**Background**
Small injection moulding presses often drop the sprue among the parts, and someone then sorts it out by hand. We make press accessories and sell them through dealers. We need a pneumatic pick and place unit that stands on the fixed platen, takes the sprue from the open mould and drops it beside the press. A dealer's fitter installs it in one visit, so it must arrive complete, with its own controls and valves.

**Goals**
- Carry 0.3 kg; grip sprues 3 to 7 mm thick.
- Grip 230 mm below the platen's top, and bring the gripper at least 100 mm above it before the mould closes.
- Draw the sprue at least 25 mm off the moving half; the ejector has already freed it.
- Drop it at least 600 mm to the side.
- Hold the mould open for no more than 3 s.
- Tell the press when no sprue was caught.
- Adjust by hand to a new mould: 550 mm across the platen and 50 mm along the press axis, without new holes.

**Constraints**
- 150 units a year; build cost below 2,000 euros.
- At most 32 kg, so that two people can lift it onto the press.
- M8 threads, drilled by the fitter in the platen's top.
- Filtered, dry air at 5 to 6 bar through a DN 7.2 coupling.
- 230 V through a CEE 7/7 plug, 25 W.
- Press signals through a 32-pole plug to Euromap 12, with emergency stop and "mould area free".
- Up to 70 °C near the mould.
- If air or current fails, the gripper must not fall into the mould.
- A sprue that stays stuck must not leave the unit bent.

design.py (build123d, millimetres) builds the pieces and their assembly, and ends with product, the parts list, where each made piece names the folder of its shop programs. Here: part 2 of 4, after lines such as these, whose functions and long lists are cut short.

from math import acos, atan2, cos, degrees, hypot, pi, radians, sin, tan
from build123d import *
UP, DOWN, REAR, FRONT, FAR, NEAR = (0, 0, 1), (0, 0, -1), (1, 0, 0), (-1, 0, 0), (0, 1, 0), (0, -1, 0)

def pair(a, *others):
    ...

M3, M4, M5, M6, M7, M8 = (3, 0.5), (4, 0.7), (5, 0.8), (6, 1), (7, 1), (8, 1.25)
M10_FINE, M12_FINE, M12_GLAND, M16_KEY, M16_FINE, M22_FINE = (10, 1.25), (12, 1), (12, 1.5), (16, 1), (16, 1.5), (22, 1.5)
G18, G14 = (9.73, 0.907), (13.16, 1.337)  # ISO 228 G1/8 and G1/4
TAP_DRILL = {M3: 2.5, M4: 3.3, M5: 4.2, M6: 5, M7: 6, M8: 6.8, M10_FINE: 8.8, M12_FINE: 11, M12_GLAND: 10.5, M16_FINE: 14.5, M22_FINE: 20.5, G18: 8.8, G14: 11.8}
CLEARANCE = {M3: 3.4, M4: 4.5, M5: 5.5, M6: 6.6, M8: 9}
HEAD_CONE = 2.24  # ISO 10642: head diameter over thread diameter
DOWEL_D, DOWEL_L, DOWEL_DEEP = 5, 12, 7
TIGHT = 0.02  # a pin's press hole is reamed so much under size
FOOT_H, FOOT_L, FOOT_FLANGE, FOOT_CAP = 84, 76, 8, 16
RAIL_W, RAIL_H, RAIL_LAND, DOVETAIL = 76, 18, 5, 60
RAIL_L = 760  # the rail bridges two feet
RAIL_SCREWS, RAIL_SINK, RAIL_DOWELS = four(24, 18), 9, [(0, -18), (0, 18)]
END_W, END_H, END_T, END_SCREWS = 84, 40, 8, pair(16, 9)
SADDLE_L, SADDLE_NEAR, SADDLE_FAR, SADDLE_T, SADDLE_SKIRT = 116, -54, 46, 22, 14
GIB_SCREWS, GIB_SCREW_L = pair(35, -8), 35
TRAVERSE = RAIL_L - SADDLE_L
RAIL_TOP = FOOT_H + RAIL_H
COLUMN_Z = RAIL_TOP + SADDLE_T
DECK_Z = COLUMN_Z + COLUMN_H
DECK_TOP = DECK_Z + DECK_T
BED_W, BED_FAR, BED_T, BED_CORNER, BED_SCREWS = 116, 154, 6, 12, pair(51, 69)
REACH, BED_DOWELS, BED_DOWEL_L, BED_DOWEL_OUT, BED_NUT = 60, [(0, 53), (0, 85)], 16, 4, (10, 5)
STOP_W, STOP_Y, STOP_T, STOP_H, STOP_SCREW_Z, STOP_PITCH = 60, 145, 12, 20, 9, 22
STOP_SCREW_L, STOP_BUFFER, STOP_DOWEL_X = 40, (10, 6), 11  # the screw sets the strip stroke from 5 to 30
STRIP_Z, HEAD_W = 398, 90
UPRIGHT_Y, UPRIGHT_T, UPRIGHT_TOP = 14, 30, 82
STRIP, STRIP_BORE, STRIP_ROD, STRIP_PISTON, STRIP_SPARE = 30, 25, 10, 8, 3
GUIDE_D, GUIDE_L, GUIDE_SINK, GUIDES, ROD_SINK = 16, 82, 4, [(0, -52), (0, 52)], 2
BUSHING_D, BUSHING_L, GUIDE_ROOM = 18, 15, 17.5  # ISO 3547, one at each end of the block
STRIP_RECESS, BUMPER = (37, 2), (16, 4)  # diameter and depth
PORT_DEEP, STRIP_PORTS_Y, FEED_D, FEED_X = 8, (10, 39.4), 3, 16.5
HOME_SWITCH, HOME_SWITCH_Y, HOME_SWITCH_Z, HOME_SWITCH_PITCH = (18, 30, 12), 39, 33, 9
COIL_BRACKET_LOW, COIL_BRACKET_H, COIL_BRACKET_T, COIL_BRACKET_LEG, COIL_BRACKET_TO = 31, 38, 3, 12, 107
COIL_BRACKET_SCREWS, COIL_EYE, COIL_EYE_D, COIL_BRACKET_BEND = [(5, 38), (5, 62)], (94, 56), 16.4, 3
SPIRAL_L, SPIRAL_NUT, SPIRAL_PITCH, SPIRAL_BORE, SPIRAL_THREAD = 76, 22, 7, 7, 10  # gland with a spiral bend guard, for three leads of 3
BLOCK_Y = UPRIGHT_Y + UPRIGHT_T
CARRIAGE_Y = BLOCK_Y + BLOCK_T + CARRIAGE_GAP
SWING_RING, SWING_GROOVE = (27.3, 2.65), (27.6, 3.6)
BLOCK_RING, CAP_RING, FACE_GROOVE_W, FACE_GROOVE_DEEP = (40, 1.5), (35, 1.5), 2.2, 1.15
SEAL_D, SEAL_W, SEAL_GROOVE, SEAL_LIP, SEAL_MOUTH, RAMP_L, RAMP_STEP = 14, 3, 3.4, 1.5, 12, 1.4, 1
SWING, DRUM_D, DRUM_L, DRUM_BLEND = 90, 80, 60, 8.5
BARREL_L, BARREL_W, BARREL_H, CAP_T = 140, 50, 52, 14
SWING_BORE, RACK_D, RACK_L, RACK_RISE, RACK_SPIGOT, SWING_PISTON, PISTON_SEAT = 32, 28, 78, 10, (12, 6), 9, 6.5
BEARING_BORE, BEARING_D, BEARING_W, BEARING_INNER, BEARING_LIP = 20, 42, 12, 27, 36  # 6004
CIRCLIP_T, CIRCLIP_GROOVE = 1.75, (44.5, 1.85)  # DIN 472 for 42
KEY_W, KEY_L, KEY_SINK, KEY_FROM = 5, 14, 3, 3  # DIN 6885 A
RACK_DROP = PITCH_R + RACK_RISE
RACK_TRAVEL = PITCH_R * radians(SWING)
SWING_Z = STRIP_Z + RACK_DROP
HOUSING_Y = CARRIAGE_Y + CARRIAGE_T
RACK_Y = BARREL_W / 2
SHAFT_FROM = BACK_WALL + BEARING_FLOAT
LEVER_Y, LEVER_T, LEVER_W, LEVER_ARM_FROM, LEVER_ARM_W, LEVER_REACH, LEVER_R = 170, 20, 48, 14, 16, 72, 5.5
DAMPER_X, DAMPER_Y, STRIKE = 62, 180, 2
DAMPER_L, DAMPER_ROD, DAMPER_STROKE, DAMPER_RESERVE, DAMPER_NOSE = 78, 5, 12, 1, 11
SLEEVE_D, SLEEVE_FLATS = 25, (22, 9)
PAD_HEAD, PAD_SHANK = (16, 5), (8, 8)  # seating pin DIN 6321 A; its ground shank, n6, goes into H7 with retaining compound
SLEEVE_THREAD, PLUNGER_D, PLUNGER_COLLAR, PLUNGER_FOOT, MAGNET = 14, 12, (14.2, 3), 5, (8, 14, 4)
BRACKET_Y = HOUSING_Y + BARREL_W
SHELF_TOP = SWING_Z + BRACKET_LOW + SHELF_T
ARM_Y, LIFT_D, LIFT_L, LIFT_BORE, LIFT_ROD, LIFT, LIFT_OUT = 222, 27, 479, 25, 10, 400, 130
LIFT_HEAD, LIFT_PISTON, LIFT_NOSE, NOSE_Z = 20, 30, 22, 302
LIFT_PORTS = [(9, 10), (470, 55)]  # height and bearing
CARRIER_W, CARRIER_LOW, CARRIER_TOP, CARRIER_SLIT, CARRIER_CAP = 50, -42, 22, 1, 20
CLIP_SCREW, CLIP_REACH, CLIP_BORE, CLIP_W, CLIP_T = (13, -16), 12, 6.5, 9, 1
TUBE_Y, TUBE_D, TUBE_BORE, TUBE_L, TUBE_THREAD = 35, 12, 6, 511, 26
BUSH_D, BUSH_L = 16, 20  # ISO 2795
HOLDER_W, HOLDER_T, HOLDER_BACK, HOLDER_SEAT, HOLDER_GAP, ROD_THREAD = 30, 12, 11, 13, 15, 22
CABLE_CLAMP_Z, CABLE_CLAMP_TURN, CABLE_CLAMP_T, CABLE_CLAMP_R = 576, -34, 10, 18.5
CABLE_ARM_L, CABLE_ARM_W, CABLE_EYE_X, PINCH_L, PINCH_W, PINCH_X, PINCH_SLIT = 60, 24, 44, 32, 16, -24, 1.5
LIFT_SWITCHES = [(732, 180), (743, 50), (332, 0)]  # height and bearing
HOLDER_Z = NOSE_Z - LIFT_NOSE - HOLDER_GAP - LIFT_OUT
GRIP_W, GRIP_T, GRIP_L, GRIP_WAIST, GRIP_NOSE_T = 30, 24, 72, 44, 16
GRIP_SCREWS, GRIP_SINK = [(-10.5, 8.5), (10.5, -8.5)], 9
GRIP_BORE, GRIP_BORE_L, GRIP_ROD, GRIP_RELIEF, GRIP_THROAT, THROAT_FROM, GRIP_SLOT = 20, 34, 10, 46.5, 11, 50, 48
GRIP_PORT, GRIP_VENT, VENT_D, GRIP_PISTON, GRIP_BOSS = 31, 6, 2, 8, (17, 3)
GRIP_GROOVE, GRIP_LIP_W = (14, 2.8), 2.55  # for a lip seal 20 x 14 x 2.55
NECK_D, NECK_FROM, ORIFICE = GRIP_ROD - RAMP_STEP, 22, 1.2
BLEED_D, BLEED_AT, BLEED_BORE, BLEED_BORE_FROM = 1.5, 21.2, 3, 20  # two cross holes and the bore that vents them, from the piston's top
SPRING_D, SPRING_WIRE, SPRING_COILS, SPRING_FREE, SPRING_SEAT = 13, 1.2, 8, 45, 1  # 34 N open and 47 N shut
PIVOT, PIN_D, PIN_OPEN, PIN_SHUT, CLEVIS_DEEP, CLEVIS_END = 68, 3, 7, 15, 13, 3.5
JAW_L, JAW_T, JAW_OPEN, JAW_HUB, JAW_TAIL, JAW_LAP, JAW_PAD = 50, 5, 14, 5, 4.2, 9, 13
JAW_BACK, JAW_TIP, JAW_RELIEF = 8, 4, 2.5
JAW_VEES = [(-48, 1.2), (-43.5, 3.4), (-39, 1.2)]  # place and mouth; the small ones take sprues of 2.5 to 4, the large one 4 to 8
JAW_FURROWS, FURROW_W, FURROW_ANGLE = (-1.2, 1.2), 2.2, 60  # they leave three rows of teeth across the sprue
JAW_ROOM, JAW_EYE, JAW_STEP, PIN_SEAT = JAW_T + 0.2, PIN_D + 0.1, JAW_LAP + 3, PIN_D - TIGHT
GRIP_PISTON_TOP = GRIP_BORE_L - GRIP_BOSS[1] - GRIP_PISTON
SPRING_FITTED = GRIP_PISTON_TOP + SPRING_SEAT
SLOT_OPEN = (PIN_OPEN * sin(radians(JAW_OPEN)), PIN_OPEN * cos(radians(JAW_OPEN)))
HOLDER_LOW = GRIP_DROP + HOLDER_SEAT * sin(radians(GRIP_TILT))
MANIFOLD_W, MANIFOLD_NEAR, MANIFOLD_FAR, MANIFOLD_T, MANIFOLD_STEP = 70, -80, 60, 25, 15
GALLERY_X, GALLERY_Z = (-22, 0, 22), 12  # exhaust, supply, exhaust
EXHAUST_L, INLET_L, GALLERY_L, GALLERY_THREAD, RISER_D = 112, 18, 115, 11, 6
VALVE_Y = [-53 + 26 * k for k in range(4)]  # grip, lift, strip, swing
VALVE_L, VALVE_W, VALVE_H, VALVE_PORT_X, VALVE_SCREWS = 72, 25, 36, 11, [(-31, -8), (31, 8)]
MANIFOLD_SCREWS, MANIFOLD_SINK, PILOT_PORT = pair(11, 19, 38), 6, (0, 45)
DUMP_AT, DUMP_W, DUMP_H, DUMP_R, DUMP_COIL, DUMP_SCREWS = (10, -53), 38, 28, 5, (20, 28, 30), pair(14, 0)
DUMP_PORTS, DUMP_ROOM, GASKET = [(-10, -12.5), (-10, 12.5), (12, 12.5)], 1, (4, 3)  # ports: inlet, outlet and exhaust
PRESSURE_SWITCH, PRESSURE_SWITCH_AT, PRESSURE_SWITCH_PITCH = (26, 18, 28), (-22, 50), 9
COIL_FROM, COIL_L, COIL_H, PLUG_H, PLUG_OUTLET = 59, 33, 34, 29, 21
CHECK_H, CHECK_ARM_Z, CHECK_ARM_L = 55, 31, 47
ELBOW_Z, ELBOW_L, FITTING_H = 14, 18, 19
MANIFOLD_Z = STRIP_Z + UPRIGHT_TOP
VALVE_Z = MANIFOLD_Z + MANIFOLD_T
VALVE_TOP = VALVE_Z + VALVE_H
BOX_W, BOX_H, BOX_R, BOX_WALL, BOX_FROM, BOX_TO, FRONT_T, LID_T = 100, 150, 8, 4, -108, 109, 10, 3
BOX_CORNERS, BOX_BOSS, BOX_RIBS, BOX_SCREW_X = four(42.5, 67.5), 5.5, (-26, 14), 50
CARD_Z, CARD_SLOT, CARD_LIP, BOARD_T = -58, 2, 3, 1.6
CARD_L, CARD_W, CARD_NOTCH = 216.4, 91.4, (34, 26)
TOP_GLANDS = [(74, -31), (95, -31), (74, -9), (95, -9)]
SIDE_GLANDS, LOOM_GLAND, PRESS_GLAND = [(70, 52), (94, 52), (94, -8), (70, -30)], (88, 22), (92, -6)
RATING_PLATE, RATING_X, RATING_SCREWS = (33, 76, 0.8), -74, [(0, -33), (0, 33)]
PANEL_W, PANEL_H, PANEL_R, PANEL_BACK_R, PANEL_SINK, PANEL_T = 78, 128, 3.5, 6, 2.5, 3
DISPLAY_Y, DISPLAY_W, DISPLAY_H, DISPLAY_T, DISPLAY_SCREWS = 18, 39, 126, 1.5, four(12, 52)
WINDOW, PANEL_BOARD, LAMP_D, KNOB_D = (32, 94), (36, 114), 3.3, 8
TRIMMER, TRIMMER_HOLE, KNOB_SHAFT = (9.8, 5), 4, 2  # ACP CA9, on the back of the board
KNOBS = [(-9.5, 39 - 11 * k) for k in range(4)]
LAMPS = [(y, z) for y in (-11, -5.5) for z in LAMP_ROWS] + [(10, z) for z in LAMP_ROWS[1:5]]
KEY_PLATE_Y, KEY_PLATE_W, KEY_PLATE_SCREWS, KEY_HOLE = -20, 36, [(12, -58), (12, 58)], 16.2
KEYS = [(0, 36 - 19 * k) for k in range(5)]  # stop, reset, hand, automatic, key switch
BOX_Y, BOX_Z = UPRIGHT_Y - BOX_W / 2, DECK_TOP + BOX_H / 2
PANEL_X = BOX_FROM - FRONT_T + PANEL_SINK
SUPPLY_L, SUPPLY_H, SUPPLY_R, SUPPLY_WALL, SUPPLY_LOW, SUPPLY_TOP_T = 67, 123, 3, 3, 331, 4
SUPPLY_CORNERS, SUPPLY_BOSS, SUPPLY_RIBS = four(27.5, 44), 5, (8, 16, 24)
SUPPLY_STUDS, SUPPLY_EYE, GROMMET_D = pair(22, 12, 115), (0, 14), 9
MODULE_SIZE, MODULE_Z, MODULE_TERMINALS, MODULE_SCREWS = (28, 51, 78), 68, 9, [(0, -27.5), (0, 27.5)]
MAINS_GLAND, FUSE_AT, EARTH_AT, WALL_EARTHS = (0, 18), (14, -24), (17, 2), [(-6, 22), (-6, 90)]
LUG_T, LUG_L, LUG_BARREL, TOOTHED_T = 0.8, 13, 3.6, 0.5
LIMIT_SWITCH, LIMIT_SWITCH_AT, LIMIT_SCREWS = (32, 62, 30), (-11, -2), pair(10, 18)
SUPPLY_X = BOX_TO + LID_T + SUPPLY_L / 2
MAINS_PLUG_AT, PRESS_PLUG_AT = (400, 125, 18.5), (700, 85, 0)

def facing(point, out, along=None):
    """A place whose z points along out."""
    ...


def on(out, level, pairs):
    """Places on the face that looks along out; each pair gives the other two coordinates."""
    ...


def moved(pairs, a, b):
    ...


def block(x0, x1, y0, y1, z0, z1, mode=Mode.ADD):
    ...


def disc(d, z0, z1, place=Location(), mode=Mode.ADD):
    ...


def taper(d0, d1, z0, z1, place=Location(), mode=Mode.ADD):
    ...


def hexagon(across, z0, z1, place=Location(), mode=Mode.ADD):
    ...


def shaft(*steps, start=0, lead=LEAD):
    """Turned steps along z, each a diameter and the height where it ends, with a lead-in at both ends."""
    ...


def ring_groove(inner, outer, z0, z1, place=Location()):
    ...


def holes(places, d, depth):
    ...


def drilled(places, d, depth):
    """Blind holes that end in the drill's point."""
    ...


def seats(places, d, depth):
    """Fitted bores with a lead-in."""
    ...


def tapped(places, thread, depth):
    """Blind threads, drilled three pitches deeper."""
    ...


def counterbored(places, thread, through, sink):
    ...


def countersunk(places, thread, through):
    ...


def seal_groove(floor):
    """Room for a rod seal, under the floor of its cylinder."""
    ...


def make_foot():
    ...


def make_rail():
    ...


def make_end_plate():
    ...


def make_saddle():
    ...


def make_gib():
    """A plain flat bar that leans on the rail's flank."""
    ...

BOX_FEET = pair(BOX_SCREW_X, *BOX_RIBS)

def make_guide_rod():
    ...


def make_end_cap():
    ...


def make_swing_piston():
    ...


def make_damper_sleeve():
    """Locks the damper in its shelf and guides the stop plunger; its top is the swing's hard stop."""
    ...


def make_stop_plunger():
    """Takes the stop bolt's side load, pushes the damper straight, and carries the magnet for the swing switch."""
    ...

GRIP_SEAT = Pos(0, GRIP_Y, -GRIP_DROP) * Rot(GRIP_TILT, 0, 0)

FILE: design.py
# ---------------------------------------------------------------- gripper

def make_gripper_body():
    with BuildPart() as body:
        with BuildSketch(Plane.YZ):
            side = [(GRIP_NOSE_T / 2, -GRIP_L), (GRIP_T / 2, -GRIP_WAIST), (GRIP_T / 2, 0)]
            Polygon(*side, *[(-y, z) for y, z in side[::-1]], align=None)
        extrude(amount=GRIP_W / 2, both=True)
        seats([Location()], GRIP_BORE, GRIP_BORE_L)
        seal_groove(Pos(0, 0, -GRIP_BORE_L))
        holes([Location()], GRIP_ROD + 0.2, GRIP_RELIEF)
        holes([Location()], NECK_D, GRIP_L)
        holes(on(DOWN, -GRIP_L, [(0, 0)]), GRIP_THROAT, GRIP_L - THROAT_FROM)
        block(-GRIP_W, GRIP_W, -JAW_ROOM / 2, JAW_ROOM / 2, -GRIP_L, -GRIP_SLOT, Mode.SUBTRACT)
        holes(on(FAR, GRIP_T / 2, [(0, -PIVOT)]), PIN_SEAT, GRIP_T)
        holes(on(FAR, GRIP_T / 2, [(0, PIN_OPEN - PIVOT)]), PIN_D + 0.5, GRIP_T)
        tapped(on(UP, 0, GRIP_SCREWS), M3, 8)
        holes(on(FRONT, -GRIP_W / 2, [(0, -GRIP_PORT)]), M5[0], GRIP_W / 2)
        holes(on(FAR, GRIP_T / 2, [(0, -GRIP_VENT)]), VENT_D, GRIP_T / 2)
    return body.part


CLEVIS_PIN, GRIP_STEM = GRIP_PISTON_TOP - PIVOT + PIN_OPEN, GRIP_ROD - 0.06
BLEED_BORE_L = CLEVIS_END - CLEVIS_PIN - BLEED_BORE_FROM


def make_gripper_piston():
    """If the jaws shut on nothing, the bleed holes pass the rod seal's lip and let the air out through the clevis: the pressure switch then drops."""
    boss_d, boss_l = GRIP_BOSS
    root, width = GRIP_GROOVE
    with BuildPart() as piston:
        shaft((GRIP_STEM - RAMP_STEP, -NECK_FROM), (GRIP_STEM, -GRIP_PISTON - boss_l), (boss_d, -GRIP_PISTON), (GRIP_BORE - 0.1, 0), (SPRING_D - 2 * SPRING_WIRE - 0.6, 4), start=CLEVIS_PIN - CLEVIS_END)
        taper(GRIP_STEM - RAMP_STEP, GRIP_STEM, -NECK_FROM - RAMP_L, -NECK_FROM)
        ring_groove(root, GRIP_BORE, (-GRIP_PISTON - width) / 2, (-GRIP_PISTON + width) / 2)
        block(-GRIP_ROD, GRIP_ROD, -JAW_ROOM / 2, JAW_ROOM / 2, CLEVIS_PIN - CLEVIS_END, CLEVIS_PIN + CLEVIS_DEEP, Mode.SUBTRACT)
        holes(on(FAR, GRIP_ROD / 2, [(0, CLEVIS_PIN)]), PIN_SEAT, GRIP_ROD)
        drilled(on(DOWN, CLEVIS_PIN - CLEVIS_END, [(0, 0)]), BLEED_BORE, BLEED_BORE_L)
        holes(on(FAR, GRIP_ROD / 2, [(0, -BLEED_AT)]) + on(REAR, GRIP_ROD / 2, [(0, -BLEED_AT)]), BLEED_D, GRIP_ROD)
    return piston.part


def make_gripper_spring():
    with BuildPart() as spring:
        disc(SPRING_D, 0, SPRING_FITTED)
        holes([Pos(0, 0, SPRING_FITTED)], SPRING_D - 2 * SPRING_WIRE, SPRING_FITTED)
    return spring.part


SLOT_W = JAW_EYE
SLOT_ANGLE = degrees(atan2(PIN_SHUT - SLOT_OPEN[1], -SLOT_OPEN[0]))
SLOT_MIDDLE = (SLOT_OPEN[0] / 2, (SLOT_OPEN[1] + PIN_SHUT) / 2)
SLOT_L = hypot(SLOT_OPEN[0], PIN_SHUT - SLOT_OPEN[1]) + 0.8
FURROW_DEEP = FURROW_W / 2 / tan(radians(FURROW_ANGLE / 2))


def make_jaw():
    """Shut, about its pivot: a finger below, and a half-lapped tail with the slanted slot above."""
    with BuildPart() as jaw:
        with BuildSketch(Plane.XY.offset(-JAW_T / 2)) as outline:
            with BuildLine():
                Polyline((-JAW_TAIL, PIN_SHUT), (-JAW_HUB, -2), (JAW_RELIEF, -JAW_LAP - 1), (JAW_RELIEF, JAW_PAD + 4 - JAW_L), (0, JAW_PAD - JAW_L), (0, -JAW_L), (JAW_TIP, -JAW_L), (JAW_BACK, -JAW_LAP - 5), (JAW_BACK - 2, PIN_OPEN), (JAW_TAIL, PIN_SHUT))
                ThreePointArc((JAW_TAIL, PIN_SHUT), (0, PIN_SHUT + JAW_TAIL), (-JAW_TAIL, PIN_SHUT))
            make_face()
            fillet([v for v in outline.vertices() if abs(v.X - JAW_RELIEF) < 0.01 or abs(v.X + JAW_HUB) < 0.01], 4)
            with Locations(SLOT_MIDDLE):
                SlotCenterToCenter(SLOT_L, SLOT_W, rotation=SLOT_ANGLE, mode=Mode.SUBTRACT)
            Circle(JAW_EYE / 2, mode=Mode.SUBTRACT)
            for y, mouth in JAW_VEES:
                with Locations((0, y)):
                    RegularPolygon(mouth / 2, 4, mode=Mode.SUBTRACT)
        extrude(amount=JAW_T)
        with BuildSketch(Plane.XZ.offset(JAW_L)):
            with Locations([(0, z) for z in JAW_FURROWS]):
                Polygon((0, -FURROW_W / 2), (FURROW_DEEP, 0), (0, FURROW_W / 2), align=None)
        extrude(amount=JAW_PAD + 5, dir=FAR, mode=Mode.SUBTRACT)
        block(-JAW_L, JAW_L, -JAW_STEP, JAW_L, -0.05, JAW_T, Mode.SUBTRACT)
    return jaw.part


# ---------------------------------------------------------------- manifold

VALVE_FIXINGS = [p for y in VALVE_Y for p in moved(VALVE_SCREWS, 0, y)]
PRESSURE_SWITCH_SCREWS = moved(pair(PRESSURE_SWITCH_PITCH, 0), *PRESSURE_SWITCH_AT)


def make_manifold():
    """The inlet leads only to the dump valve underneath; this feeds the supply gallery, which is drilled from the far end."""
    with BuildPart() as manifold:
        block(-MANIFOLD_W / 2, MANIFOLD_W / 2, MANIFOLD_NEAR, MANIFOLD_FAR, 0, MANIFOLD_T)
        block(-MANIFOLD_W / 2, MANIFOLD_W / 2, MANIFOLD_NEAR, UPRIGHT_Y - 2, -MANIFOLD_STEP, 0)
        mouths = on(NEAR, MANIFOLD_NEAR, [(x, GALLERY_Z) for x in GALLERY_X]) + on(FAR, MANIFOLD_FAR, [(0, GALLERY_Z)])
        holes(mouths, G14[0], GALLERY_THREAD)
        for mouth, length in zip(mouths, (EXHAUST_L, INLET_L, EXHAUST_L, GALLERY_L)):
            drilled([mouth], TAP_DRILL[G14], length)
        holes(on(DOWN, -MANIFOLD_STEP, moved(DUMP_PORTS, *DUMP_AT)), RISER_D, MANIFOLD_STEP + GALLERY_Z)
        tapped(on(DOWN, -MANIFOLD_STEP, moved(DUMP_SCREWS, *DUMP_AT)), M4, 9)
        holes(on(UP, MANIFOLD_T, [(x, y) for x in GALLERY_X for y in VALVE_Y]), RISER_D, MANIFOLD_T - GALLERY_Z)
        holes(on(UP, MANIFOLD_T, [PILOT_PORT]), M5[0], MANIFOLD_T - GALLERY_Z)
        tapped(on(UP, MANIFOLD_T, VALVE_FIXINGS + PRESSURE_SWITCH_SCREWS), M3, 8)
        counterbored(on(UP, MANIFOLD_T, MANIFOLD_SCREWS), M5, MANIFOLD_T, MANIFOLD_SINK)
    return manifold.part


# ---------------------------------------------------------------- control box and supply box

DUMP_WINDOW = (DUMP_AT[0], DUMP_AT[1] - BOX_Y)


def control_section():
    """An extrusion with screw bosses, two ribs for the deck's screws and slots for the board."""
    inner_w, inner_h = BOX_W - 2 * BOX_WALL, BOX_H - 2 * BOX_WALL
    with BuildSketch(mode=Mode.PRIVATE) as section:
        RectangleRounded(BOX_W, BOX_H, BOX_R)
        RectangleRounded(inner_w, inner_h, BOX_R - BOX_WALL, mode=Mode.SUBTRACT)
        with Locations(BOX_CORNERS):
            Circle(BOX_BOSS)
        with Locations([(y, -inner_h / 2) for y in BOX_RIBS]):
            RectangleRounded(10, 2 * BOX_WALL - 0.5, 1)
        with Locations(pair(inner_w / 2, CARD_Z - CARD_LIP / 2, CARD_Z + CARD_SLOT + CARD_LIP / 2)):
            RectangleRounded(2 * CARD_LIP, CARD_LIP, 0.5)
    return section.sketch


def make_control_sleeve():
    section = control_section()
    with BuildPart() as sleeve:
        extrude(Plane.YZ.offset(BOX_FROM) * section, BOX_TO - BOX_FROM, dir=REAR)
        tapped(on(FRONT, BOX_FROM, BOX_CORNERS) + on(REAR, BOX_TO, BOX_CORNERS), M4, 12)
        holes(on(DOWN, -BOX_H / 2, BOX_FEET), M5[0], 2 * BOX_WALL)
        holes(on(UP, BOX_H / 2, TOP_GLANDS) + on(FAR, BOX_W / 2, SIDE_GLANDS), M12_GLAND[0], BOX_WALL)
        holes(on(FAR, BOX_W / 2, [LOOM_GLAND]) + on(DOWN, -BOX_H / 2, [PRESS_GLAND]), M16_FINE[0], BOX_WALL)
        holes(on(UP, BOX_H / 2, moved(RATING_SCREWS, RATING_X, 0)), M3[0], BOX_WALL)
        with BuildSketch(Plane.XY.offset(BOX_H / 2)):
            with Locations(DUMP_WINDOW):
                RectangleRounded(DUMP_W + 2 * DUMP_ROOM, DUMP_W + 2 * DUMP_ROOM, DUMP_R + DUMP_ROOM)
        extrude(amount=-BOX_WALL, mode=Mode.SUBTRACT)
    return sleeve.part


def make_control_front():
    with BuildPart() as front:
        with BuildSketch(Plane.YZ):
            RectangleRounded(BOX_W, BOX_H, BOX_R)
        extrude(amount=-FRONT_T)
        chamfer(front.faces().sort_by(Axis.X)[0].edges(), 1)
        for x, depth, corner in ((-FRONT_T, PANEL_SINK, PANEL_R), (PANEL_SINK + PANEL_T - FRONT_T, FRONT_T, PANEL_BACK_R)):
            with BuildSketch(Plane.YZ.offset(x)):
                RectangleRounded(PANEL_W, PANEL_H, corner)
            extrude(amount=depth, mode=Mode.SUBTRACT)
        with BuildSketch(Plane.YZ):
            with Locations((DISPLAY_Y, 0)):
                RectangleRounded(*WINDOW, 3.5)
        extrude(amount=-FRONT_T, mode=Mode.SUBTRACT)
        holes(on(FRONT, -FRONT_T, moved(KEYS, KEY_PLATE_Y, 0)), KEY_HOLE, FRONT_T)
        holes(on(FRONT, -FRONT_T, moved(KEY_PLATE_SCREWS, KEY_PLATE_Y, 0)), M3[0], FRONT_T)
        holes(on(FRONT, -FRONT_T, moved(DISPLAY_SCREWS, DISPLAY_Y, 0)), CLEARANCE[M3], FRONT_T)
        countersunk(on(FRONT, -FRONT_T, BOX_CORNERS), M4, FRONT_T)
    return front.part


def seen_from_front(pairs):
    return [(-y, z) for y, z in pairs]


def make_display_plate():
    with BuildPart() as plate:
        with BuildSketch():
            RectangleRounded(DISPLAY_W, DISPLAY_H, PANEL_R - 1)
        extrude(amount=DISPLAY_T)
        holes(on(UP, DISPLAY_T, seen_from_front(LAMPS)), LAMP_D, DISPLAY_T)
        holes(on(UP, DISPLAY_T, seen_from_front(KNOBS)), KNOB_D + 0.4, DISPLAY_T)
        holes(on(UP, DISPLAY_T, DISPLAY_SCREWS), CLEARANCE[M3], DISPLAY_T)
    return plate.part


def make_key_plate():
    with BuildPart() as plate:
        with BuildSketch():
            RectangleRounded(KEY_PLATE_W, DISPLAY_H, PANEL_R - 1)
        extrude(amount=DISPLAY_T)
        holes(on(UP, DISPLAY_T, KEYS), KEY_HOLE + 0.2, DISPLAY_T)
        holes(on(UP, DISPLAY_T, seen_from_front(KEY_PLATE_SCREWS)), CLEARANCE[M3], DISPLAY_T)
    return plate.part


def make_panel_board():
    with BuildPart() as board:
        with BuildSketch():
            Rectangle(*PANEL_BOARD)
        extrude(amount=BOARD_T)
        holes(on(UP, BOARD_T, DISPLAY_SCREWS), 3.2, BOARD_T)
        holes(on(UP, BOARD_T, seen_from_front(KNOBS)), TRIMMER_HOLE, BOARD_T)
    return board.part


def make_sequence_board():
    with BuildPart() as board:
        with BuildSketch():
            Rectangle(CARD_L, CARD_W)
            with Locations((CARD_L / 2, PRESS_GLAND[1])):
                RectangleRounded(2 * CARD_NOTCH[0], CARD_NOTCH[1], 2, mode=Mode.SUBTRACT)
        extrude(amount=BOARD_T)
    return board.part


LID_STUDS = moved(SUPPLY_STUDS, 0, SUPPLY_LOW - BOX_Z)
LID_EYE = moved([SUPPLY_EYE], 0, SUPPLY_LOW - BOX_Z)


def make_rear_lid():
    with BuildPart() as lid:
        with BuildSketch():
            RectangleRounded(BOX_W, BOX_H, BOX_R)
        extrude(amount=LID_T)
        countersunk(on(UP, LID_T, BOX_CORNERS), M4, LID_T)
        holes(on(UP, LID_T, LID_STUDS), M4[0], LID_T)
        holes(on(UP, LID_T, LID_EYE), GROMMET_D, LID_T)
    return lid.part


def make_rating_plate():
    length, width, thickness = RATING_PLATE
    with BuildPart() as plate:
        with BuildSketch():
            RectangleRounded(length, width, 2)
        extrude(amount=thickness)
        holes(on(UP, thickness, RATING_SCREWS), CLEARANCE[M3], thickness)
    return plate.part


def supply_section():
    with BuildSketch(mode=Mode.PRIVATE) as section:
        RectangleRounded(SUPPLY_L, BOX_W, SUPPLY_R)
        RectangleRounded(SUPPLY_L - 2 * SUPPLY_WALL, BOX_W - 2 * SUPPLY_WALL, 1, mode=Mode.SUBTRACT)
        with Locations(SUPPLY_CORNERS):
            Circle(SUPPLY_BOSS)
        with Locations([(x, BOX_W / 2) for x in SUPPLY_RIBS]):
            RectangleRounded(3, 4, 0.8)
    return section.sketch


def make_supply_sleeve():
    section = supply_section()
    with BuildPart() as sleeve:
        extrude(section, SUPPLY_H, dir=UP)
        tapped(on(UP, SUPPLY_H, SUPPLY_CORNERS) + on(DOWN, 0, SUPPLY_CORNERS), M4, 11)
        holes(on(FRONT, -SUPPLY_L / 2, SUPPLY_STUDS), CLEARANCE[M4], SUPPLY_WALL)
        holes(on(FRONT, -SUPPLY_L / 2, [SUPPLY_EYE]), GROMMET_D + 3, SUPPLY_WALL)
        countersunk(on(FRONT, -SUPPLY_L / 2, moved(MODULE_SCREWS, 0, MODULE_Z)), M3, SUPPLY_WALL)
        holes(on(FAR, BOX_W / 2, WALL_EARTHS), M4[0], SUPPLY_WALL)
    return sleeve.part


def make_supply_top():
    """The limit switch is parked on two pressed studs, so that the box stays shut without it."""
    with BuildPart() as plate:
        with BuildSketch():
            RectangleRounded(SUPPLY_L, BOX_W, SUPPLY_R)
        extrude(amount=SUPPLY_TOP_T)
        countersunk(on(UP, SUPPLY_TOP_T, SUPPLY_CORNERS), M4, SUPPLY_TOP_T)
        holes(on(UP, SUPPLY_TOP_T, moved(LIMIT_SCREWS, *LIMIT_SWITCH_AT) + [EARTH_AT]), M4[0], SUPPLY_TOP_T)
    return plate.part


def make_supply_bottom():
    with BuildPart() as plate:
        with BuildSketch():
            RectangleRounded(SUPPLY_L, BOX_W, SUPPLY_R)
        extrude(amount=LID_T)
        countersunk(on(DOWN, 0, SUPPLY_CORNERS), M4, LID_T)
        holes(on(DOWN, 0, [MAINS_GLAND, FUSE_AT]), M12_GLAND[0] + 0.4, LID_T)
        holes(on(DOWN, 0, [EARTH_AT]), M4[0], LID_T)
    return plate.part


# ---------------------------------------------------------------- standard parts

CAP_HEAD = {3: (5.5, 2.5), 4: (7, 3), 5: (8.5, 4), 6: (10, 5), 8: (13, 6)}  # head diameter and key


def make_cap_screw(d, length):
    head, key = CAP_HEAD[d]
    with BuildPart() as screw:
        shaft((d, 0), (head, d), start=-length, lead=0.1 * d)
        hexagon(key, 0.45 * d, d, mode=Mode.SUBTRACT)
    return screw.part


def make_countersunk_screw(d, length):
    with BuildPart() as screw:
        shaft((d, -0.5), start=-length, lead=0.1 * d)
        taper(d, HEAD_CONE * d, -(HEAD_CONE - 1) * d / 2, 0)
        hexagon(CAP_HEAD[d][1] * 0.8, -0.44 * d, 0, mode=Mode.SUBTRACT)
    return screw.part


def make_button_screw(d, length):
    with BuildPart() as screw:
        shaft((d, 0.1), start=-length, lead=0.12 * d)
        disc(1.85 * d, 0, 0.2 * d)
        taper(1.85 * d, 0.9 * d, 0.2 * d, 0.55 * d)
        hexagon(CAP_HEAD[d][1] * 0.8, 0.15 * d, 0.55 * d, mode=Mode.SUBTRACT)
    return screw.part


def make_set_screw(d, length):
    with BuildPart() as screw:
        shaft((d, 0), start=-length, lead=0.1 * d)
        hexagon(d / 2, -0.45 * d, 0, mode=Mode.SUBTRACT)
    return screw.part


BOLT_HEAD, BOLT_L, BOLT_CROWN, CROWN_R = 6, 25, 1.2, 15

def make_stop_bolt():
    with BuildPart() as bolt:
        with Locations((0, 0, BOLT_HEAD - CROWN_R)):
            Sphere(CROWN_R)
        split(bisect_by=Plane.XY.offset(BOLT_HEAD - BOLT_CROWN))
        hexagon(13, 0, BOLT_HEAD - BOLT_CROWN)
        shaft((M8[0], 1), start=-BOLT_L)
    return bolt.part


def make_stop_pad():
    with BuildPart() as pad:
        shaft((PAD_SHANK[0] + TIGHT, 0), PAD_HEAD, start=-PAD_SHANK[1])
    return pad.part


def make_square_nut():
    across, height = BED_NUT
    with BuildPart() as nut:
        block(-across / 2, across / 2, -across / 2, across / 2, 0, height)
        holes([Pos(0, 0, height)], M6[0], height)
    return nut.part


def make_circlip():
    with BuildPart() as clip:
        disc(CIRCLIP_GROOVE[0], 0, CIRCLIP_T)
        holes([Pos(0, 0, CIRCLIP_T)], BEARING_LIP + 1, CIRCLIP_T)
        block(0, BEARING_D, -6, 6, 0, CIRCLIP_T, Mode.SUBTRACT)
    return clip.part


def make_nut(d, across, height):
    with BuildPart() as nut:
        shaft((across / cos(pi / 6) + 0.01, height), lead=0.08 * across)
        hexagon(across, 0, height, mode=Mode.INTERSECT)
        holes([Pos(0, 0, height)], d, height)
    return nut.part


def make_ring(bore, outside, height):
    """Washers, bushes, bearing rings, seals and ring nuts."""
    with BuildPart() as ring:
        disc(outside, 0, height)
        holes([Pos(0, 0, height)], bore, height)
    return ring.part


def make_rod_seal():
    return make_ring(STRIP_ROD - 0.5, SEAL_D + 0.3, SEAL_W)


def make_o_ring(bore, cord):
    with BuildPart() as ring:
        Torus((bore + cord) / 2, cord / 2)
    return ring.part


def make_pin(d, length):
    with BuildPart() as pin:
        shaft((d, length), lead=0.1 * d)
    return pin.part


def make_key():
    with BuildPart() as key:
        with BuildSketch():
            SlotOverall(KEY_L, KEY_W)
        extrude(amount=KEY_W)
    return key.part


def make_gland(d, across, height, bore):
    with BuildPart() as gland:
        shaft((d, 5.5), (across + 1, height - 5), start=-8)
        hexagon(across, 0, 3.5)
        hexagon(across, 7, height - 7)
        taper(across, 0.75 * across, height - 5, height)
        holes([Pos(0, 0, height)], bore, height + 8)
    return gland.part


def make_spiral_gland():
    with BuildPart() as gland:
        shaft((M16_FINE[0], 5.5), (19, SPIRAL_NUT), start=-SPIRAL_THREAD)
        hexagon(19.5, 0, 4)
        hexagon(19.5, 7, SPIRAL_NUT - 6)
        taper(17.5, 13, SPIRAL_NUT, SPIRAL_L)
        for z in range(SPIRAL_NUT + 5, SPIRAL_L - 4, SPIRAL_PITCH):
            ring_groove(SPIRAL_BORE + 2, 22, -1.5, 1.5, Pos(0, 0, z) * Rot(10, 0, 0))
        holes([Pos(0, 0, SPIRAL_L)], SPIRAL_BORE, SPIRAL_L + SPIRAL_THREAD)
    return gland.part


def make_lead_clip():
    loop = facing((CLIP_REACH, 0, CLIP_BORE / 2 + CLIP_T + 0.2), FAR)
    with BuildPart() as clip:
        block(-5, CLIP_REACH, -CLIP_W / 2, CLIP_W / 2, 0, CLIP_T)
        disc(CLIP_BORE + 2 * CLIP_T, -CLIP_W / 2, CLIP_W / 2, loop)
        disc(CLIP_BORE, -CLIP_W / 2, CLIP_W / 2, loop, Mode.SUBTRACT)
        holes([Pos(0, 0, CLIP_T)], CLEARANCE[M4], CLIP_T)
    return clip.part


def make_earth_lug():
    barrel = facing((0, 0, LUG_BARREL / 2 + 0.1), REAR)
    with BuildPart() as lug:
        disc(8, 0, LUG_T)
        block(0, LUG_L, -1.5, 1.5, 0, LUG_T)
        disc(LUG_BARREL, LUG_L - 6, LUG_L, barrel)
        disc(LUG_BARREL - 1.5, LUG_L - 5, LUG_L, barrel, Mode.SUBTRACT)
        holes([Pos(0, 0, LUG_T)], 4.3, LUG_T)
    return lug.part


def make_grommet(hole, wall, head):
    with BuildPart() as grommet:
        shaft((hole + 2, 0), (hole, wall), (hole + 2, wall + head), start=-1.2)  # the thin lip is pushed through the hole
        holes([Pos(0, 0, wall + head)], hole / 2, wall + 2 * head)
    return grommet.part


def make_bumper():
    with BuildPart() as bumper:
        shaft((BUMPER[0] + 0.2, BUMPER[1]))
    return bumper.part


def make_buffer_screw():
    buffer_d, buffer_l = STOP_BUFFER
    with BuildPart() as screw:
        shaft((buffer_d, 0), (M6[0], STOP_SCREW_L), start=-buffer_l)
        hexagon(3, STOP_SCREW_L - 3, STOP_SCREW_L, mode=Mode.SUBTRACT)
    return screw.part


# ---------------------------------------------------------------- bought air parts

LIFT_PORT_PLACES = [Rot(0, 0, turn) * facing((1 - LIFT_D / 2, 0, z), FRONT, UP) for z, turn in LIFT_PORTS]
LIFT_PORT_DEEP = 5.8


def make_lift_barrel():
    with BuildPart() as barrel:
        shaft((M22_FINE[0], 0), (LIFT_D, LIFT_L), start=-LIFT_NOSE)
        disc(LIFT_BORE, LIFT_HEAD, LIFT_HEAD + LIFT + LIFT_PISTON, mode=Mode.SUBTRACT)
        disc(LIFT_ROD + 0.1, -LIFT_NOSE, LIFT_HEAD, mode=Mode.SUBTRACT)
        for z in (LIFT_HEAD - 1, LIFT_HEAD + LIFT + LIFT_PISTON + 1):
            ring_groove(LIFT_D - 1, LIFT_D + 1, z - 0.5, z + 0.5)
        for port in LIFT_PORT_PLACES:
            disc(16, 0, 2, port, Mode.SUBTRACT)
            holes([port], G18[0], LIFT_PORT_DEEP)
            holes([port * Pos(0, 0, 1 - LIFT_D / 2) * Rot(-70, 0, 0) * Pos(0, 0, LIFT_D / 2)], 3, 2)  # cushion needle
    return barrel.part


LIFT_ROD_L = LIFT_NOSE + HOLDER_GAP + LIFT_HEAD + LIFT


def make_lift_rod():
    with BuildPart() as rod:
        shaft((LIFT_ROD, LIFT_ROD_L), (LIFT_BORE - 0.1, LIFT_ROD_L + LIFT_PISTON), start=-HOLDER_T)
    return rod.part


def make_damper_body():
    with BuildPart() as body:
        shaft((14, 8 - DAMPER_L), (M16_FINE[0], 0), start=-DAMPER_L)
        holes([Location()], DAMPER_ROD + 0.1, 3)
        disc(10, -DAMPER_STROKE - 11, -3, mode=Mode.SUBTRACT)
    return body.part


def make_damper_plunger():
    with BuildPart() as plunger:
        shaft((9.9, -DAMPER_STROKE - 3), (DAMPER_ROD, 0), start=-DAMPER_STROKE - 10)
    return plunger.part


def make_valve():
    with BuildPart() as valve:
        block(-VALVE_L / 2, VALVE_L / 2, -VALVE_W / 2, VALVE_W / 2, 0, VALVE_H)
        chamfer(valve.edges().filter_by(Axis.X).group_by(Axis.Z)[-1], 1)
        holes(on(UP, VALVE_H, pair(VALVE_PORT_X, 0)), G18[0], PORT_DEEP)
        holes(on(DOWN, 0, [(x, 0) for x in GALLERY_X]), RISER_D, PORT_DEEP)
        counterbored(on(UP, VALVE_H, VALVE_SCREWS), M3, VALVE_H, 2.5)
        spring_end = facing((-VALVE_L / 2, 0, VALVE_H / 2), FRONT, UP)
        with BuildSketch(Plane(spring_end)):
            SlotOverall(25, 14)
            Circle(4.5, mode=Mode.SUBTRACT)
            with Locations(pair(8.5, 0)):  # the end cover's screws
                Circle(2.5, mode=Mode.SUBTRACT)
                Rectangle(0.8, 4)
        extrude(amount=-1.5, mode=Mode.SUBTRACT)
    return valve.part


def make_dump_valve():
    """Flanged under the manifold; it hangs in the control box, with its coil downward."""
    length, width, height = DUMP_COIL
    with BuildPart() as valve:
        with BuildSketch():
            RectangleRounded(DUMP_W, DUMP_W, DUMP_R)
        extrude(amount=-DUMP_H)
        block(-length / 2, length / 2, -width / 2, width / 2, -DUMP_H - height, -DUMP_H)
        holes(on(UP, 0, DUMP_PORTS), RISER_D, PORT_DEEP)
        holes(on(UP, 0, DUMP_SCREWS), CLEARANCE[M4], DUMP_H)
    return valve.part


def make_dump_gasket():
    width, thickness = GASKET
    with BuildPart() as gasket:
        with BuildSketch():
            for rim, mode in ((DUMP_ROOM + width, Mode.ADD), (DUMP_ROOM, Mode.SUBTRACT)):
                RectangleRounded(DUMP_W + 2 * rim, DUMP_W + 2 * rim, DUMP_R + rim, mode=mode)
        extrude(amount=thickness)
    return gasket.part


def make_coil():
    """Pilot head with its manual override, and solenoid, about the armature's axis."""
    with BuildPart() as coil:
        block(VALVE_L / 2, COIL_FROM - 2, -11.5, 11.5, -11.5, 11.5)
        block(VALVE_L / 2 + 2, COIL_FROM - 3, -11, 11, -COIL_H / 2, COIL_H / 2)
        block(COIL_FROM, COIL_FROM + COIL_L, -11, 11, -COIL_H / 2, COIL_H / 2)
        disc(14, COIL_FROM - 2, COIL_FROM + COIL_L + 5, facing((0, 0, 0), REAR))
        holes([facing((COIL_FROM + COIL_L + 5, 0, 0), REAR)], 6, 2)
        override = (VALVE_L / 2 + COIL_FROM) / 2
        disc(7, COIL_H / 2, COIL_H / 2 + 3, Pos(override, 0, 0))
        block(override - 4, override + 4, -0.5, 0.5, COIL_H / 2 + 2, COIL_H / 2 + 3, Mode.SUBTRACT)
    return coil.part


def make_coil_plug():
    """EN 175301-803 form B."""
    with BuildPart() as plug:
        block(-15, 15, -10.5, 10.5, 0, PLUG_H)
        chamfer(plug.edges().group_by(Axis.Z)[-1], 1.5)
        outlet = facing((15, 0, PLUG_OUTLET), REAR)
        hexagon(13, 0, 7, outlet)
        disc(11, 7, 12, outlet)
        disc(5.5, -4, 12, outlet, Mode.SUBTRACT)
        disc(5, PLUG_H, PLUG_H + 1.2)
    return plug.part


STEM_L = {M5: 4, M7: 5.5, G18: 5, G14: 8}


def make_fitting(thread, hose, height, needle=False, vent=False):
    """Straight push-in fitting; with a needle it throttles the exhaust, with a vent it has a button that lets out the air."""
    with BuildPart() as fitting:
        shaft((thread[0], 0), (hose + 4.5, height - 3), (hose + 1.5, height - 1.5), (hose + 4, height), start=-STEM_L[thread], lead=0.4)
        hexagon(max(hose + 4.6, thread[0] + 3), 0, 5)
        if needle:
            disc(4, 0, 9, facing((0, 0, 7.5), REAR))
        if vent:
            disc(5, 0, 11, facing((0, 0, 8.5), FAR))
        holes([Pos(0, 0, height)], hose + 0.2, 10)
        holes([Pos(0, 0, height)], thread[0] / 2, height + STEM_L[thread])
    return fitting.part


def make_elbow(thread, hose, rise, reach, needle=False, branch=False):
    """Push-in elbow with its outlet along +x; with a needle it throttles the exhaust, with a branch it is a tee behind an orifice."""
    with BuildPart() as elbow:
        shaft((thread[0], 0), (hose + 5, rise + hose / 2 + 3), start=-STEM_L[thread], lead=0.4)
        hexagon(max(hose + 5.1, thread[0] + 3), 0, 4)
        outlet = facing((0, 0, rise), REAR)
        disc(hose + 4.6, 0, reach - 2, outlet)
        disc(hose + 3, reach - 2, reach, outlet)
        if needle:
            disc(5, rise, rise + 10)
            disc(9, rise + 10, rise + 13)
        if branch:
            disc(8.5, rise, rise + reach)
            disc(4.2, rise, rise + reach, mode=Mode.SUBTRACT)
        disc(hose + 0.2, 0, reach, outlet, Mode.SUBTRACT)
        disc(ORIFICE if branch else thread[0] / 2, -STEM_L[thread], rise + 1, mode=Mode.SUBTRACT)
    return elbow.part


def make_blanking_plug(thread):
    with BuildPart() as plug:
        shaft((thread[0], 0), (round(thread[0]) + 3, 3), start=-STEM_L[thread])
        hexagon(5, -2, 3, mode=Mode.SUBTRACT)
    return plug.part


def make_check_valve():
    with BuildPart() as valve:
        shaft((G18[0], 0), (13, 14), (17, CHECK_H - 14), (13, CHECK_H), start=-5)
        hexagon(14, 0, 6)
        hexagon(18, CHECK_H - 14, CHECK_H - 2)
        arm = facing((0, 0, CHECK_ARM_Z), FRONT)
        disc(14, 0, CHECK_ARM_L, arm)
        hexagon(16, 12, 28, arm)
        hexagon(15, CHECK_ARM_L - 9, CHECK_ARM_L - 2, arm)
        disc(6, 0, 12, Pos(14 - CHECK_ARM_L, 0, CHECK_ARM_Z))  # vent button
        holes([Pos(0, 0, CHECK_H)], M5[0], 7)
        disc(G18[0], CHECK_ARM_L - PORT_DEEP, CHECK_ARM_L, arm, Mode.SUBTRACT)
    return valve.part


def make_silencer():
    with BuildPart() as silencer:
        shaft((G14[0], 1), start=-8)
        hexagon(16, 0, 6)
        taper(13.5, 10, 6, 27)
        holes(on(DOWN, -8, [(0, 0)]), 7, 30)
    return silencer.part


def make_air_inlet():
    """Coupling plug DN 7.2."""
    with BuildPart() as inlet:
        shaft((G14[0], 6), (12, 12), (9.5, 16), (12, 21), (10, 28), start=-8)
        hexagon(17, 0, 6)
        holes([Pos(0, 0, 28)], 7.2, 36)
    return inlet.part


# ---------------------------------------------------------------- bought electrical parts

def make_band_switch(d):
    r = d / 2
    with BuildPart() as switch:
        disc(d + 1, -4, 4)
        block(r, r + 2, -4, 4, -4, 4)
        block(r + 0.8, r + 12, -8, 8, -12, 12)
        disc(5, -17, -12, Pos(r + 6.5, 0, 0))
        disc(5, 8, 10.5, facing((r + 6.5, 0, 0), FAR))
        holes([Pos(0, 0, 4)], d, 8)
    return switch.part


def make_block_switch(size, screws, thread):
    length, width, height = size
    with BuildPart() as switch:
        block(-length / 2, length / 2, -width / 2, width / 2, 0, height)
        chamfer(switch.edges().filter_by(Axis.Z), 1)
        holes(on(UP, height, screws), CLEARANCE[thread], height)
    return switch.part


def make_limit_switch():
    length, width, height = LIMIT_SWITCH
    with BuildPart() as switch:
        block(-length / 2, length / 2, -width / 2, width / 2, 0, height)
        chamfer(switch.edges().filter_by(Axis.Y), 2)
        block(-13, 13, -width / 2 - 9, -width / 2, 1, height - 3)
        spindle = facing((-8, -width / 2 - 9, height - 11), NEAR)
        disc(7, 0, 6, spindle)
        with BuildSketch(Plane(spindle * Pos(11, 0, 1))):
            SlotCenterToCenter(22, 11)
        extrude(amount=3)
        disc(7, 2, 11, spindle * Pos(23, 0, 0))
        disc(18, 4.5, 10, spindle * Pos(23, 0, 0))
        disc(12, 0, 8, facing((0, width / 2, height / 2), FAR))
        holes(on(UP, height, LIMIT_SCREWS), CLEARANCE[M4], height)
    return switch.part


def make_key_button():
    with BuildPart() as key:
        block(-12, 12, -9, 9, 0, 6)
        block(-10.5, 10.5, -7.5, 7.5, 6, 13)
        disc(M16_KEY[0], -12, 0)
        disc(14, -26, -12)
    return key.part


BEZEL_H = 5


def make_key_bezel():
    with BuildPart() as bezel:
        block(-12, 12, -9, 9, 0, BEZEL_H)
        holes([Pos(0, 0, BEZEL_H)], KEY_HOLE, BEZEL_H)
    return bezel.part


def make_key_switch():
    with BuildPart() as switch:
        shaft((14, -12), (M16_KEY[0], BEZEL_H), (17.5, BEZEL_H + 1), (12, BEZEL_H + 6), start=-26)
        block(-0.8, 0.8, -4, 4, BEZEL_H, BEZEL_H + 6, Mode.SUBTRACT)
    return switch.part


def make_delay_trimmer():
    across, height = TRIMMER
    with BuildPart() as trimmer:
        block(-across / 2, across / 2, -across / 2, across / 2, 0, height)
        holes([Pos(0, 0, height)], KNOB_SHAFT, height)  # the rotor's hexagon socket
    return trimmer.part


def make_delay_knob():
    """Its shaft passes the board and plugs into the trimmer's rotor; the display plate steadies it."""
    with BuildPart() as knob:
        shaft((KNOB_SHAFT + 0.08, -BOARD_T), (TRIMMER_HOLE - 0.4, 2), (KNOB_D, 13), start=-BOARD_T - TRIMMER[1] + 0.5, lead=0.3)
        block(-0.5, 0.5, -KNOB_D, KNOB_D, 12, 13, Mode.SUBTRACT)
    return knob.part


def make_supply_module():
    depth, width, height = MODULE_SIZE
    with BuildPart() as module:
        block(0, depth, -width / 2, width / 2, -height / 2, height / 2)
        block(depth / 2, depth, -width / 2 + 3, width / 2 - 3, -height / 2, MODULE_TERMINALS - height / 2, Mode.SUBTRACT)
        holes(on(FRONT, 0, MODULE_SCREWS), M3[0], 6)
    return module.part


def make_fuse_holder():
    with BuildPart() as holder:
        shaft((9, -12), (M12_GLAND[0], 0), (15, 3), (11, 9), start=-32)
    return holder.part


def make_mains_plug():
    """CEE 7/7, with its pins along +z."""
    with BuildPart() as plug:
        taper(10, 14, -62, -42)
        taper(14, 34, -42, -20)
        disc(37, -20, 0)
        for x in (-9.5, 9.5):
            disc(4.8, 0, 19, Pos(x, 0, 0))
    return plug.part


def make_press_plug():
    """32-pole hood to Euromap 12, with its gland toward +y."""
    with BuildPart() as plug:
        block(-41, 41, -30, 30, 0, 56)
        fillet(plug.edges().filter_by(Axis.Y), 6)
        disc(24, 30, 52, facing((0, 0, 28), FAR))
        block(-36, 36, -30, -22, 5, 51, Mode.SUBTRACT)
    return plug.part


# ---------------------------------------------------------------- places

RAIL_AT, SADDLE_AT, COLUMN_AT, DECK_AT, BED_AT = (Pos(0, 0, z) for z in (FOOT_H, RAIL_TOP, COLUMN_Z, DECK_Z, DECK_TOP))
FEET = [Location(), Pos(TRAVERSE, 0, 0)]
END_PLATES = [facing((-SADDLE_L / 2, 0, FOOT_H), FRONT, NEAR), facing((RAIL_L - SADDLE_L / 2, 0, FOOT_H), REAR, FAR)]
STOP_AT = Pos(0, STOP_Y, DECK_TOP + BED_T)
UPRIGHT_AT, BLOCK_AT, CARRIAGE_AT = (Pos(0, y, STRIP_Z) for y in (UPRIGHT_Y, BLOCK_Y, CARRIAGE_Y))
HOME_SWITCH_AT = BLOCK_AT * facing((-HEAD_W / 2, HOME_SWITCH_Y, HOME_SWITCH_Z), FRONT)
STRIP_COVER_AT = BLOCK_AT * facing((0, 0, 0), NEAR)
COIL_EYE_AT = CARRIAGE_AT * on(FAR, COIL_BRACKET_LEG + COIL_BRACKET_T, [COIL_EYE])[0]
HOME_SWITCH_SCREWS = [(0, -HOME_SWITCH_PITCH), (0, HOME_SWITCH_PITCH)]
HOUSING_AT, BRACKET_AT, LEVER_AT, CARRIER_AT = (Pos(0, y, SWING_Z) for y in (HOUSING_Y, BRACKET_Y, LEVER_Y, ARM_Y))
SHAFT_AT = HOUSING_AT * facing((0, SHAFT_FROM, 0), FAR)
BEARINGS = [SHAFT_AT, HOUSING_AT * facing((0, DRUM_L - BEARING_W, 0), FAR)]
COVER_AT = HOUSING_AT * facing((0, DRUM_L, 0), FAR)
RACK_AT = HOUSING_AT * facing((-RACK_TRAVEL / 2, RACK_Y, -RACK_DROP), REAR, UP)
SWING_PISTONS = [RACK_AT * facing((0, 0, -RACK_L / 2), DOWN), RACK_AT * Pos(0, 0, RACK_L / 2)]
END_CAPS = [HOUSING_AT * Pos(side * BARREL_L / 2, RACK_Y, -RACK_DROP) * Rot(0, 0, turn) for side, turn in ((-1, 180), (1, 0))]
DAMPER_TOP = SHELF_TOP + DAMPER_NOSE
DAMPERS = [Pos(x, DAMPER_Y, 0) * Rot(0, 0, turn) for x, turn in ((DAMPER_X, 0), (-DAMPER_X, 180))]
PLUNGERS = [p * Pos(0, 0, DAMPER_TOP + out) for p, out in zip(DAMPERS, (DAMPER_RESERVE, DAMPER_STROKE))]
DAMPER_SWITCH_Z = DAMPER_TOP + DAMPER_RESERVE + PLUNGER_FOOT - MAGNET[2] / 2  # level with the magnet of a plunger that is pushed home
STOP_BOLTS = [LEVER_AT * facing((DAMPER_X, LEVER_T / 2, 0), DOWN), LEVER_AT * facing((0, LEVER_T / 2, DAMPER_X), FRONT)]
LIFT_AT, GUIDE_AT, HOLDER_AT = (Pos(0, ARM_Y, z) for z in (NOSE_Z, NOSE_Z - LIFT_NOSE, HOLDER_Z))
TUBE_AT = HOLDER_AT * Pos(0, TUBE_Y, -HOLDER_LOW)
CABLE_CLAMP_AT = Pos(0, ARM_Y, CABLE_CLAMP_Z) * Rot(0, 0, CABLE_CLAMP_TURN)
CLAMP_EYE_AT = CABLE_CLAMP_AT * facing((CABLE_EYE_X, 0, 0), DOWN)
CLIP_AT = CARRIER_AT * Pos(*CLIP_SCREW, CARRIER_TOP)
GRIPPER_AT = HOLDER_AT * GRIP_SEAT
GRIP_PISTON_AT = GRIPPER_AT * Pos(0, 0, -GRIP_PISTON_TOP)
JAWS = [GRIPPER_AT * Pos(0, 0, -PIVOT) * Rot(0, 0, turn) * Rot(90, 0, 0) * Rot(0, 0, JAW_OPEN) for turn in (0, 180)]
MANIFOLD_AT = Pos(0, 0, MANIFOLD_Z)
DUMP_ON = MANIFOLD_AT * Pos(*DUMP_AT, -MANIFOLD_STEP)
COILS = [Pos(0, y, VALVE_Z + VALVE_H / 2) for y in VALVE_Y] + [Pos(0, VALVE_Y[3], VALVE_Z + VALVE_H / 2) * Rot(0, 0, 180) * Rot(90, 0, 0)]
PLUGS = [coil * Pos(COIL_FROM + COIL_L / 2, 0, COIL_H / 2) * Rot(0, 0, 180 * (k == 4)) for k, coil in enumerate(COILS)]
PORT_A, PORT_B = ([Pos(side * VALVE_PORT_X, y, VALVE_TOP) for y in VALVE_Y] for side in (-1, 1))
CHECK_AT = PORT_A[1]
GRIP_TEE = PORT_B[0] * Rot(0, 0, 30)
ELBOWS = [PORT_B[1] * Rot(0, 0, 25), PORT_A[2] * Rot(0, 0, 42), PORT_B[2] * Rot(0, 0, 5), CHECK_AT * facing((-CHECK_ARM_L, 0, CHECK_ARM_Z), FRONT, UP)]
THROTTLES = [LIFT_AT * port for port in LIFT_PORT_PLACES] + [
    BLOCK_AT * facing((HEAD_W / 2, y, 0), REAR, DOWN) for y in STRIP_PORTS_Y]
FITTINGS = [PORT_A[3], PORT_B[3]] + [cap * Pos(CAP_T / 2, 0, BARREL_H / 2) for cap in END_CAPS]
SMALL_ELBOWS = [GRIPPER_AT * facing((-GRIP_W / 2, 0, -GRIP_PORT), FRONT, NEAR), CHECK_AT * Pos(0, 0, CHECK_H) * Rot(0, 0, 115)]
TUBE_ELBOW = TUBE_AT * facing((0, 0, 0), DOWN, NEAR)
PRESSURE_SWITCH_ON = Pos(*PRESSURE_SWITCH_AT, VALVE_Z)
BOX_AT = Pos(0, BOX_Y, BOX_Z)
DISPLAY_AT = BOX_AT * facing((PANEL_X, DISPLAY_Y, 0), FRONT, NEAR)
PANEL_BOARD_AT = DISPLAY_AT * Pos(0, 0, -PANEL_T - BOARD_T)
KEY_PLATE_AT = BOX_AT * facing((PANEL_X, KEY_PLATE_Y, 0), FRONT, NEAR)
KEY_PLACES = [KEY_PLATE_AT * p for p in on(UP, DISPLAY_T, KEYS)]
CARD_AT = BOX_AT * Pos((BOX_FROM + BOX_TO) / 2, 0, CARD_Z)
LID_AT = BOX_AT * facing((BOX_TO, 0, 0), REAR)
SUPPLY_AT = Pos(SUPPLY_X, BOX_Y, SUPPLY_LOW)
SUPPLY_BOTTOM_AT, SUPPLY_TOP_AT = SUPPLY_AT * Pos(0, 0, -LID_T), SUPPLY_AT * Pos(0, 0, SUPPLY_H)
MODULE_AT = SUPPLY_AT * Pos(SUPPLY_WALL - SUPPLY_L / 2, 0, MODULE_Z)
LIMIT_AT = SUPPLY_TOP_AT * Pos(*LIMIT_SWITCH_AT, SUPPLY_TOP_T)
# Earth studs: in the bottom, for the incoming core, for the three bonds, and in the top. A stack gives the bearing of each lug.
EARTHS = [SUPPLY_AT * p for p in on(UP, 0, [EARTH_AT]) + on(NEAR, BOX_W / 2 - SUPPLY_WALL, WALL_EARTHS) + on(DOWN, SUPPLY_H, [EARTH_AT])]
EARTH_WALLS, LUG_STACKS = (LID_T, SUPPLY_WALL, SUPPLY_WALL, SUPPLY_TOP_T), ((90,), (0,), (270, 0, 90), (270,))
LUGS = [stud * Pos(0, 0, TOOTHED_T + k * LUG_T) * Rot(0, 0, turn) for stud, stack in zip(EARTHS, LUG_STACKS) for k, turn in enumerate(stack)]
SMALL_GLANDS = [BOX_AT * p for p in on(UP, BOX_H / 2, TOP_GLANDS) + on(FAR, BOX_W / 2, SIDE_GLANDS)] + [SUPPLY_BOTTOM_AT * facing((*MAINS_GLAND, 0), DOWN)]
LARGE_GLANDS = [BOX_AT * p for p in on(FAR, BOX_W / 2, [LOOM_GLAND]) + on(DOWN, -BOX_H / 2, [PRESS_GLAND])]
BAND_SWITCHES = [Pos(0, ARM_Y, z) * Rot(0, 0, turn) for z, turn in LIFT_SWITCHES[:2]] + [
    Pos(0, ARM_Y, LIFT_SWITCHES[2][0]) * Rot(180, 0, 0)] + [damper * Pos(0, 0, DAMPER_SWITCH_Z) * Rot(180, 0, 0) for damper in DAMPERS]
MAINS_PLUG_ON = facing(MAINS_PLUG_AT, (0.6, 0.8, 0), (0.8, -0.6, 0))

if __name__ == "__main__":
    m3x16, m3x35, m3x40, m4x8, m4x10, m4x16, m4x35 = (make_cap_screw(*size) for size in ((3, 16), (3, 35), (3, 40), (4, 8), (4, 10), (4, 16), (4, 35)))
    m5x16, m5x20, m5x25, m5x30, m5x60, m5x70 = (make_cap_screw(5, length) for length in (16, 20, 25, 30, 60, 70))
    m6x16, m6x20, m8x25 = make_cap_screw(6, 16), make_cap_screw(6, 20), make_cap_screw(8, 25)
    flat3x6, flat4x12, flat4x16, flat4x20 = (make_countersunk_screw(*size) for size in ((3, 6), (4, 12), (4, 16), (4, 20)))
    flat5x16, flat6x16, flat6x20, flat8x20 = (make_countersunk_screw(*size) for size in ((5, 16), (6, 16), (6, 20), (8, 20)))
    button3x5, button3x10, button6x16 = make_button_screw(3, 5), make_button_screw(3, 10), make_button_screw(6, 16)
    nut3, nut4, nut6, thin8, thin12 = make_nut(3, 5.5, 2.4), make_nut(4, 7, 3.2), make_nut(6, 10, 5.2), make_nut(8, 13, 4), make_nut(12, 18, 6)
    dowel, bed_dowel, stud, long_stud = make_pin(DOWEL_D, DOWEL_L), make_pin(DOWEL_D, BED_DOWEL_L), make_pin(4, 12), make_pin(4, 40)
    gib_screw, bolt, square_nut, pad, magnet = make_set_screw(6, GIB_SCREW_L), make_stop_bolt(), make_square_nut(), make_stop_pad(), make_ring(*MAGNET)
    foot, end_plate, guide_rod, end_cap, swing_piston = make_foot(), make_end_plate(), make_guide_rod(), make_end_cap(), make_swing_piston()
    sleeve, stop_plunger, jaw = make_damper_sleeve(), make_stop_plunger(), make_jaw()
    bushing, bush = make_ring(GUIDE_D + 0.04, BUSHING_D + 0.04, BUSHING_L), make_ring(TUBE_D + 0.06, BUSH_D + 0.04, BUSH_L)
    ring_nut, lug, toothed_washer = make_ring(16, 18.6, 4), make_earth_lug(), make_ring(4.3, 8, TOOTHED_T)
    inner_ring, outer_ring = make_ring(BEARING_BORE, BEARING_INNER, BEARING_W), make_ring(BEARING_INNER + 0.06, BEARING_D, BEARING_W)
    swing_ring, cap_ring, rod_seal = make_o_ring(*SWING_RING), make_o_ring(*CAP_RING), make_rod_seal()
    damper, plunger, valve, coil, plug, silencer = make_damper_body(), make_damper_plunger(), make_valve(), make_coil(), make_coil_plug(), make_silencer()
    elbow, throttle, small_elbow = make_elbow(G18, 6, ELBOW_Z, ELBOW_L), make_elbow(G18, 6, ELBOW_Z, ELBOW_L, needle=True), make_elbow(M5, 4, 9, 13)
    fitting, swing_throttle = make_fitting(G18, 6, FITTING_H, vent=True), make_fitting(M7, 6, FITTING_H, needle=True)
    lift_switch, swing_switch, key_button, trimmer, knob = make_band_switch(LIFT_D), make_band_switch(SLEEVE_D), make_key_button(), make_delay_trimmer(), make_delay_knob()
    small_gland, large_gland, spiral_gland = make_gland(12, 15, 22, 7), make_gland(16, 19, 25, 10.5), make_spiral_gland()
    half_dowel, ring_lift = Pos(0, 0, -DOWEL_L / 2), Pos(0, 0, -FACE_GROOVE_DEEP / 2)

    assembly = Compound(children=[
        *[p * foot for p in FEET],  # Foot
        *[at * p * half_dowel * dowel for at in FEET for p in on(UP, FOOT_H, RAIL_DOWELS)],  # Rail dowel
        RAIL_AT * make_rail(),  # Rail-1
        *[at * RAIL_AT * p * m8x25 for at in FEET for p in on(UP, RAIL_H - RAIL_SINK, RAIL_SCREWS)],  # Rail screw
        *[p * end_plate for p in END_PLATES],  # End plate
        *[plate * p * flat6x20 for plate in END_PLATES for p in on(UP, END_T, END_SCREWS)],  # End plate screw
        SADDLE_AT * make_saddle(),  # Saddle-1
        SADDLE_AT * make_gib(),  # Gib-1
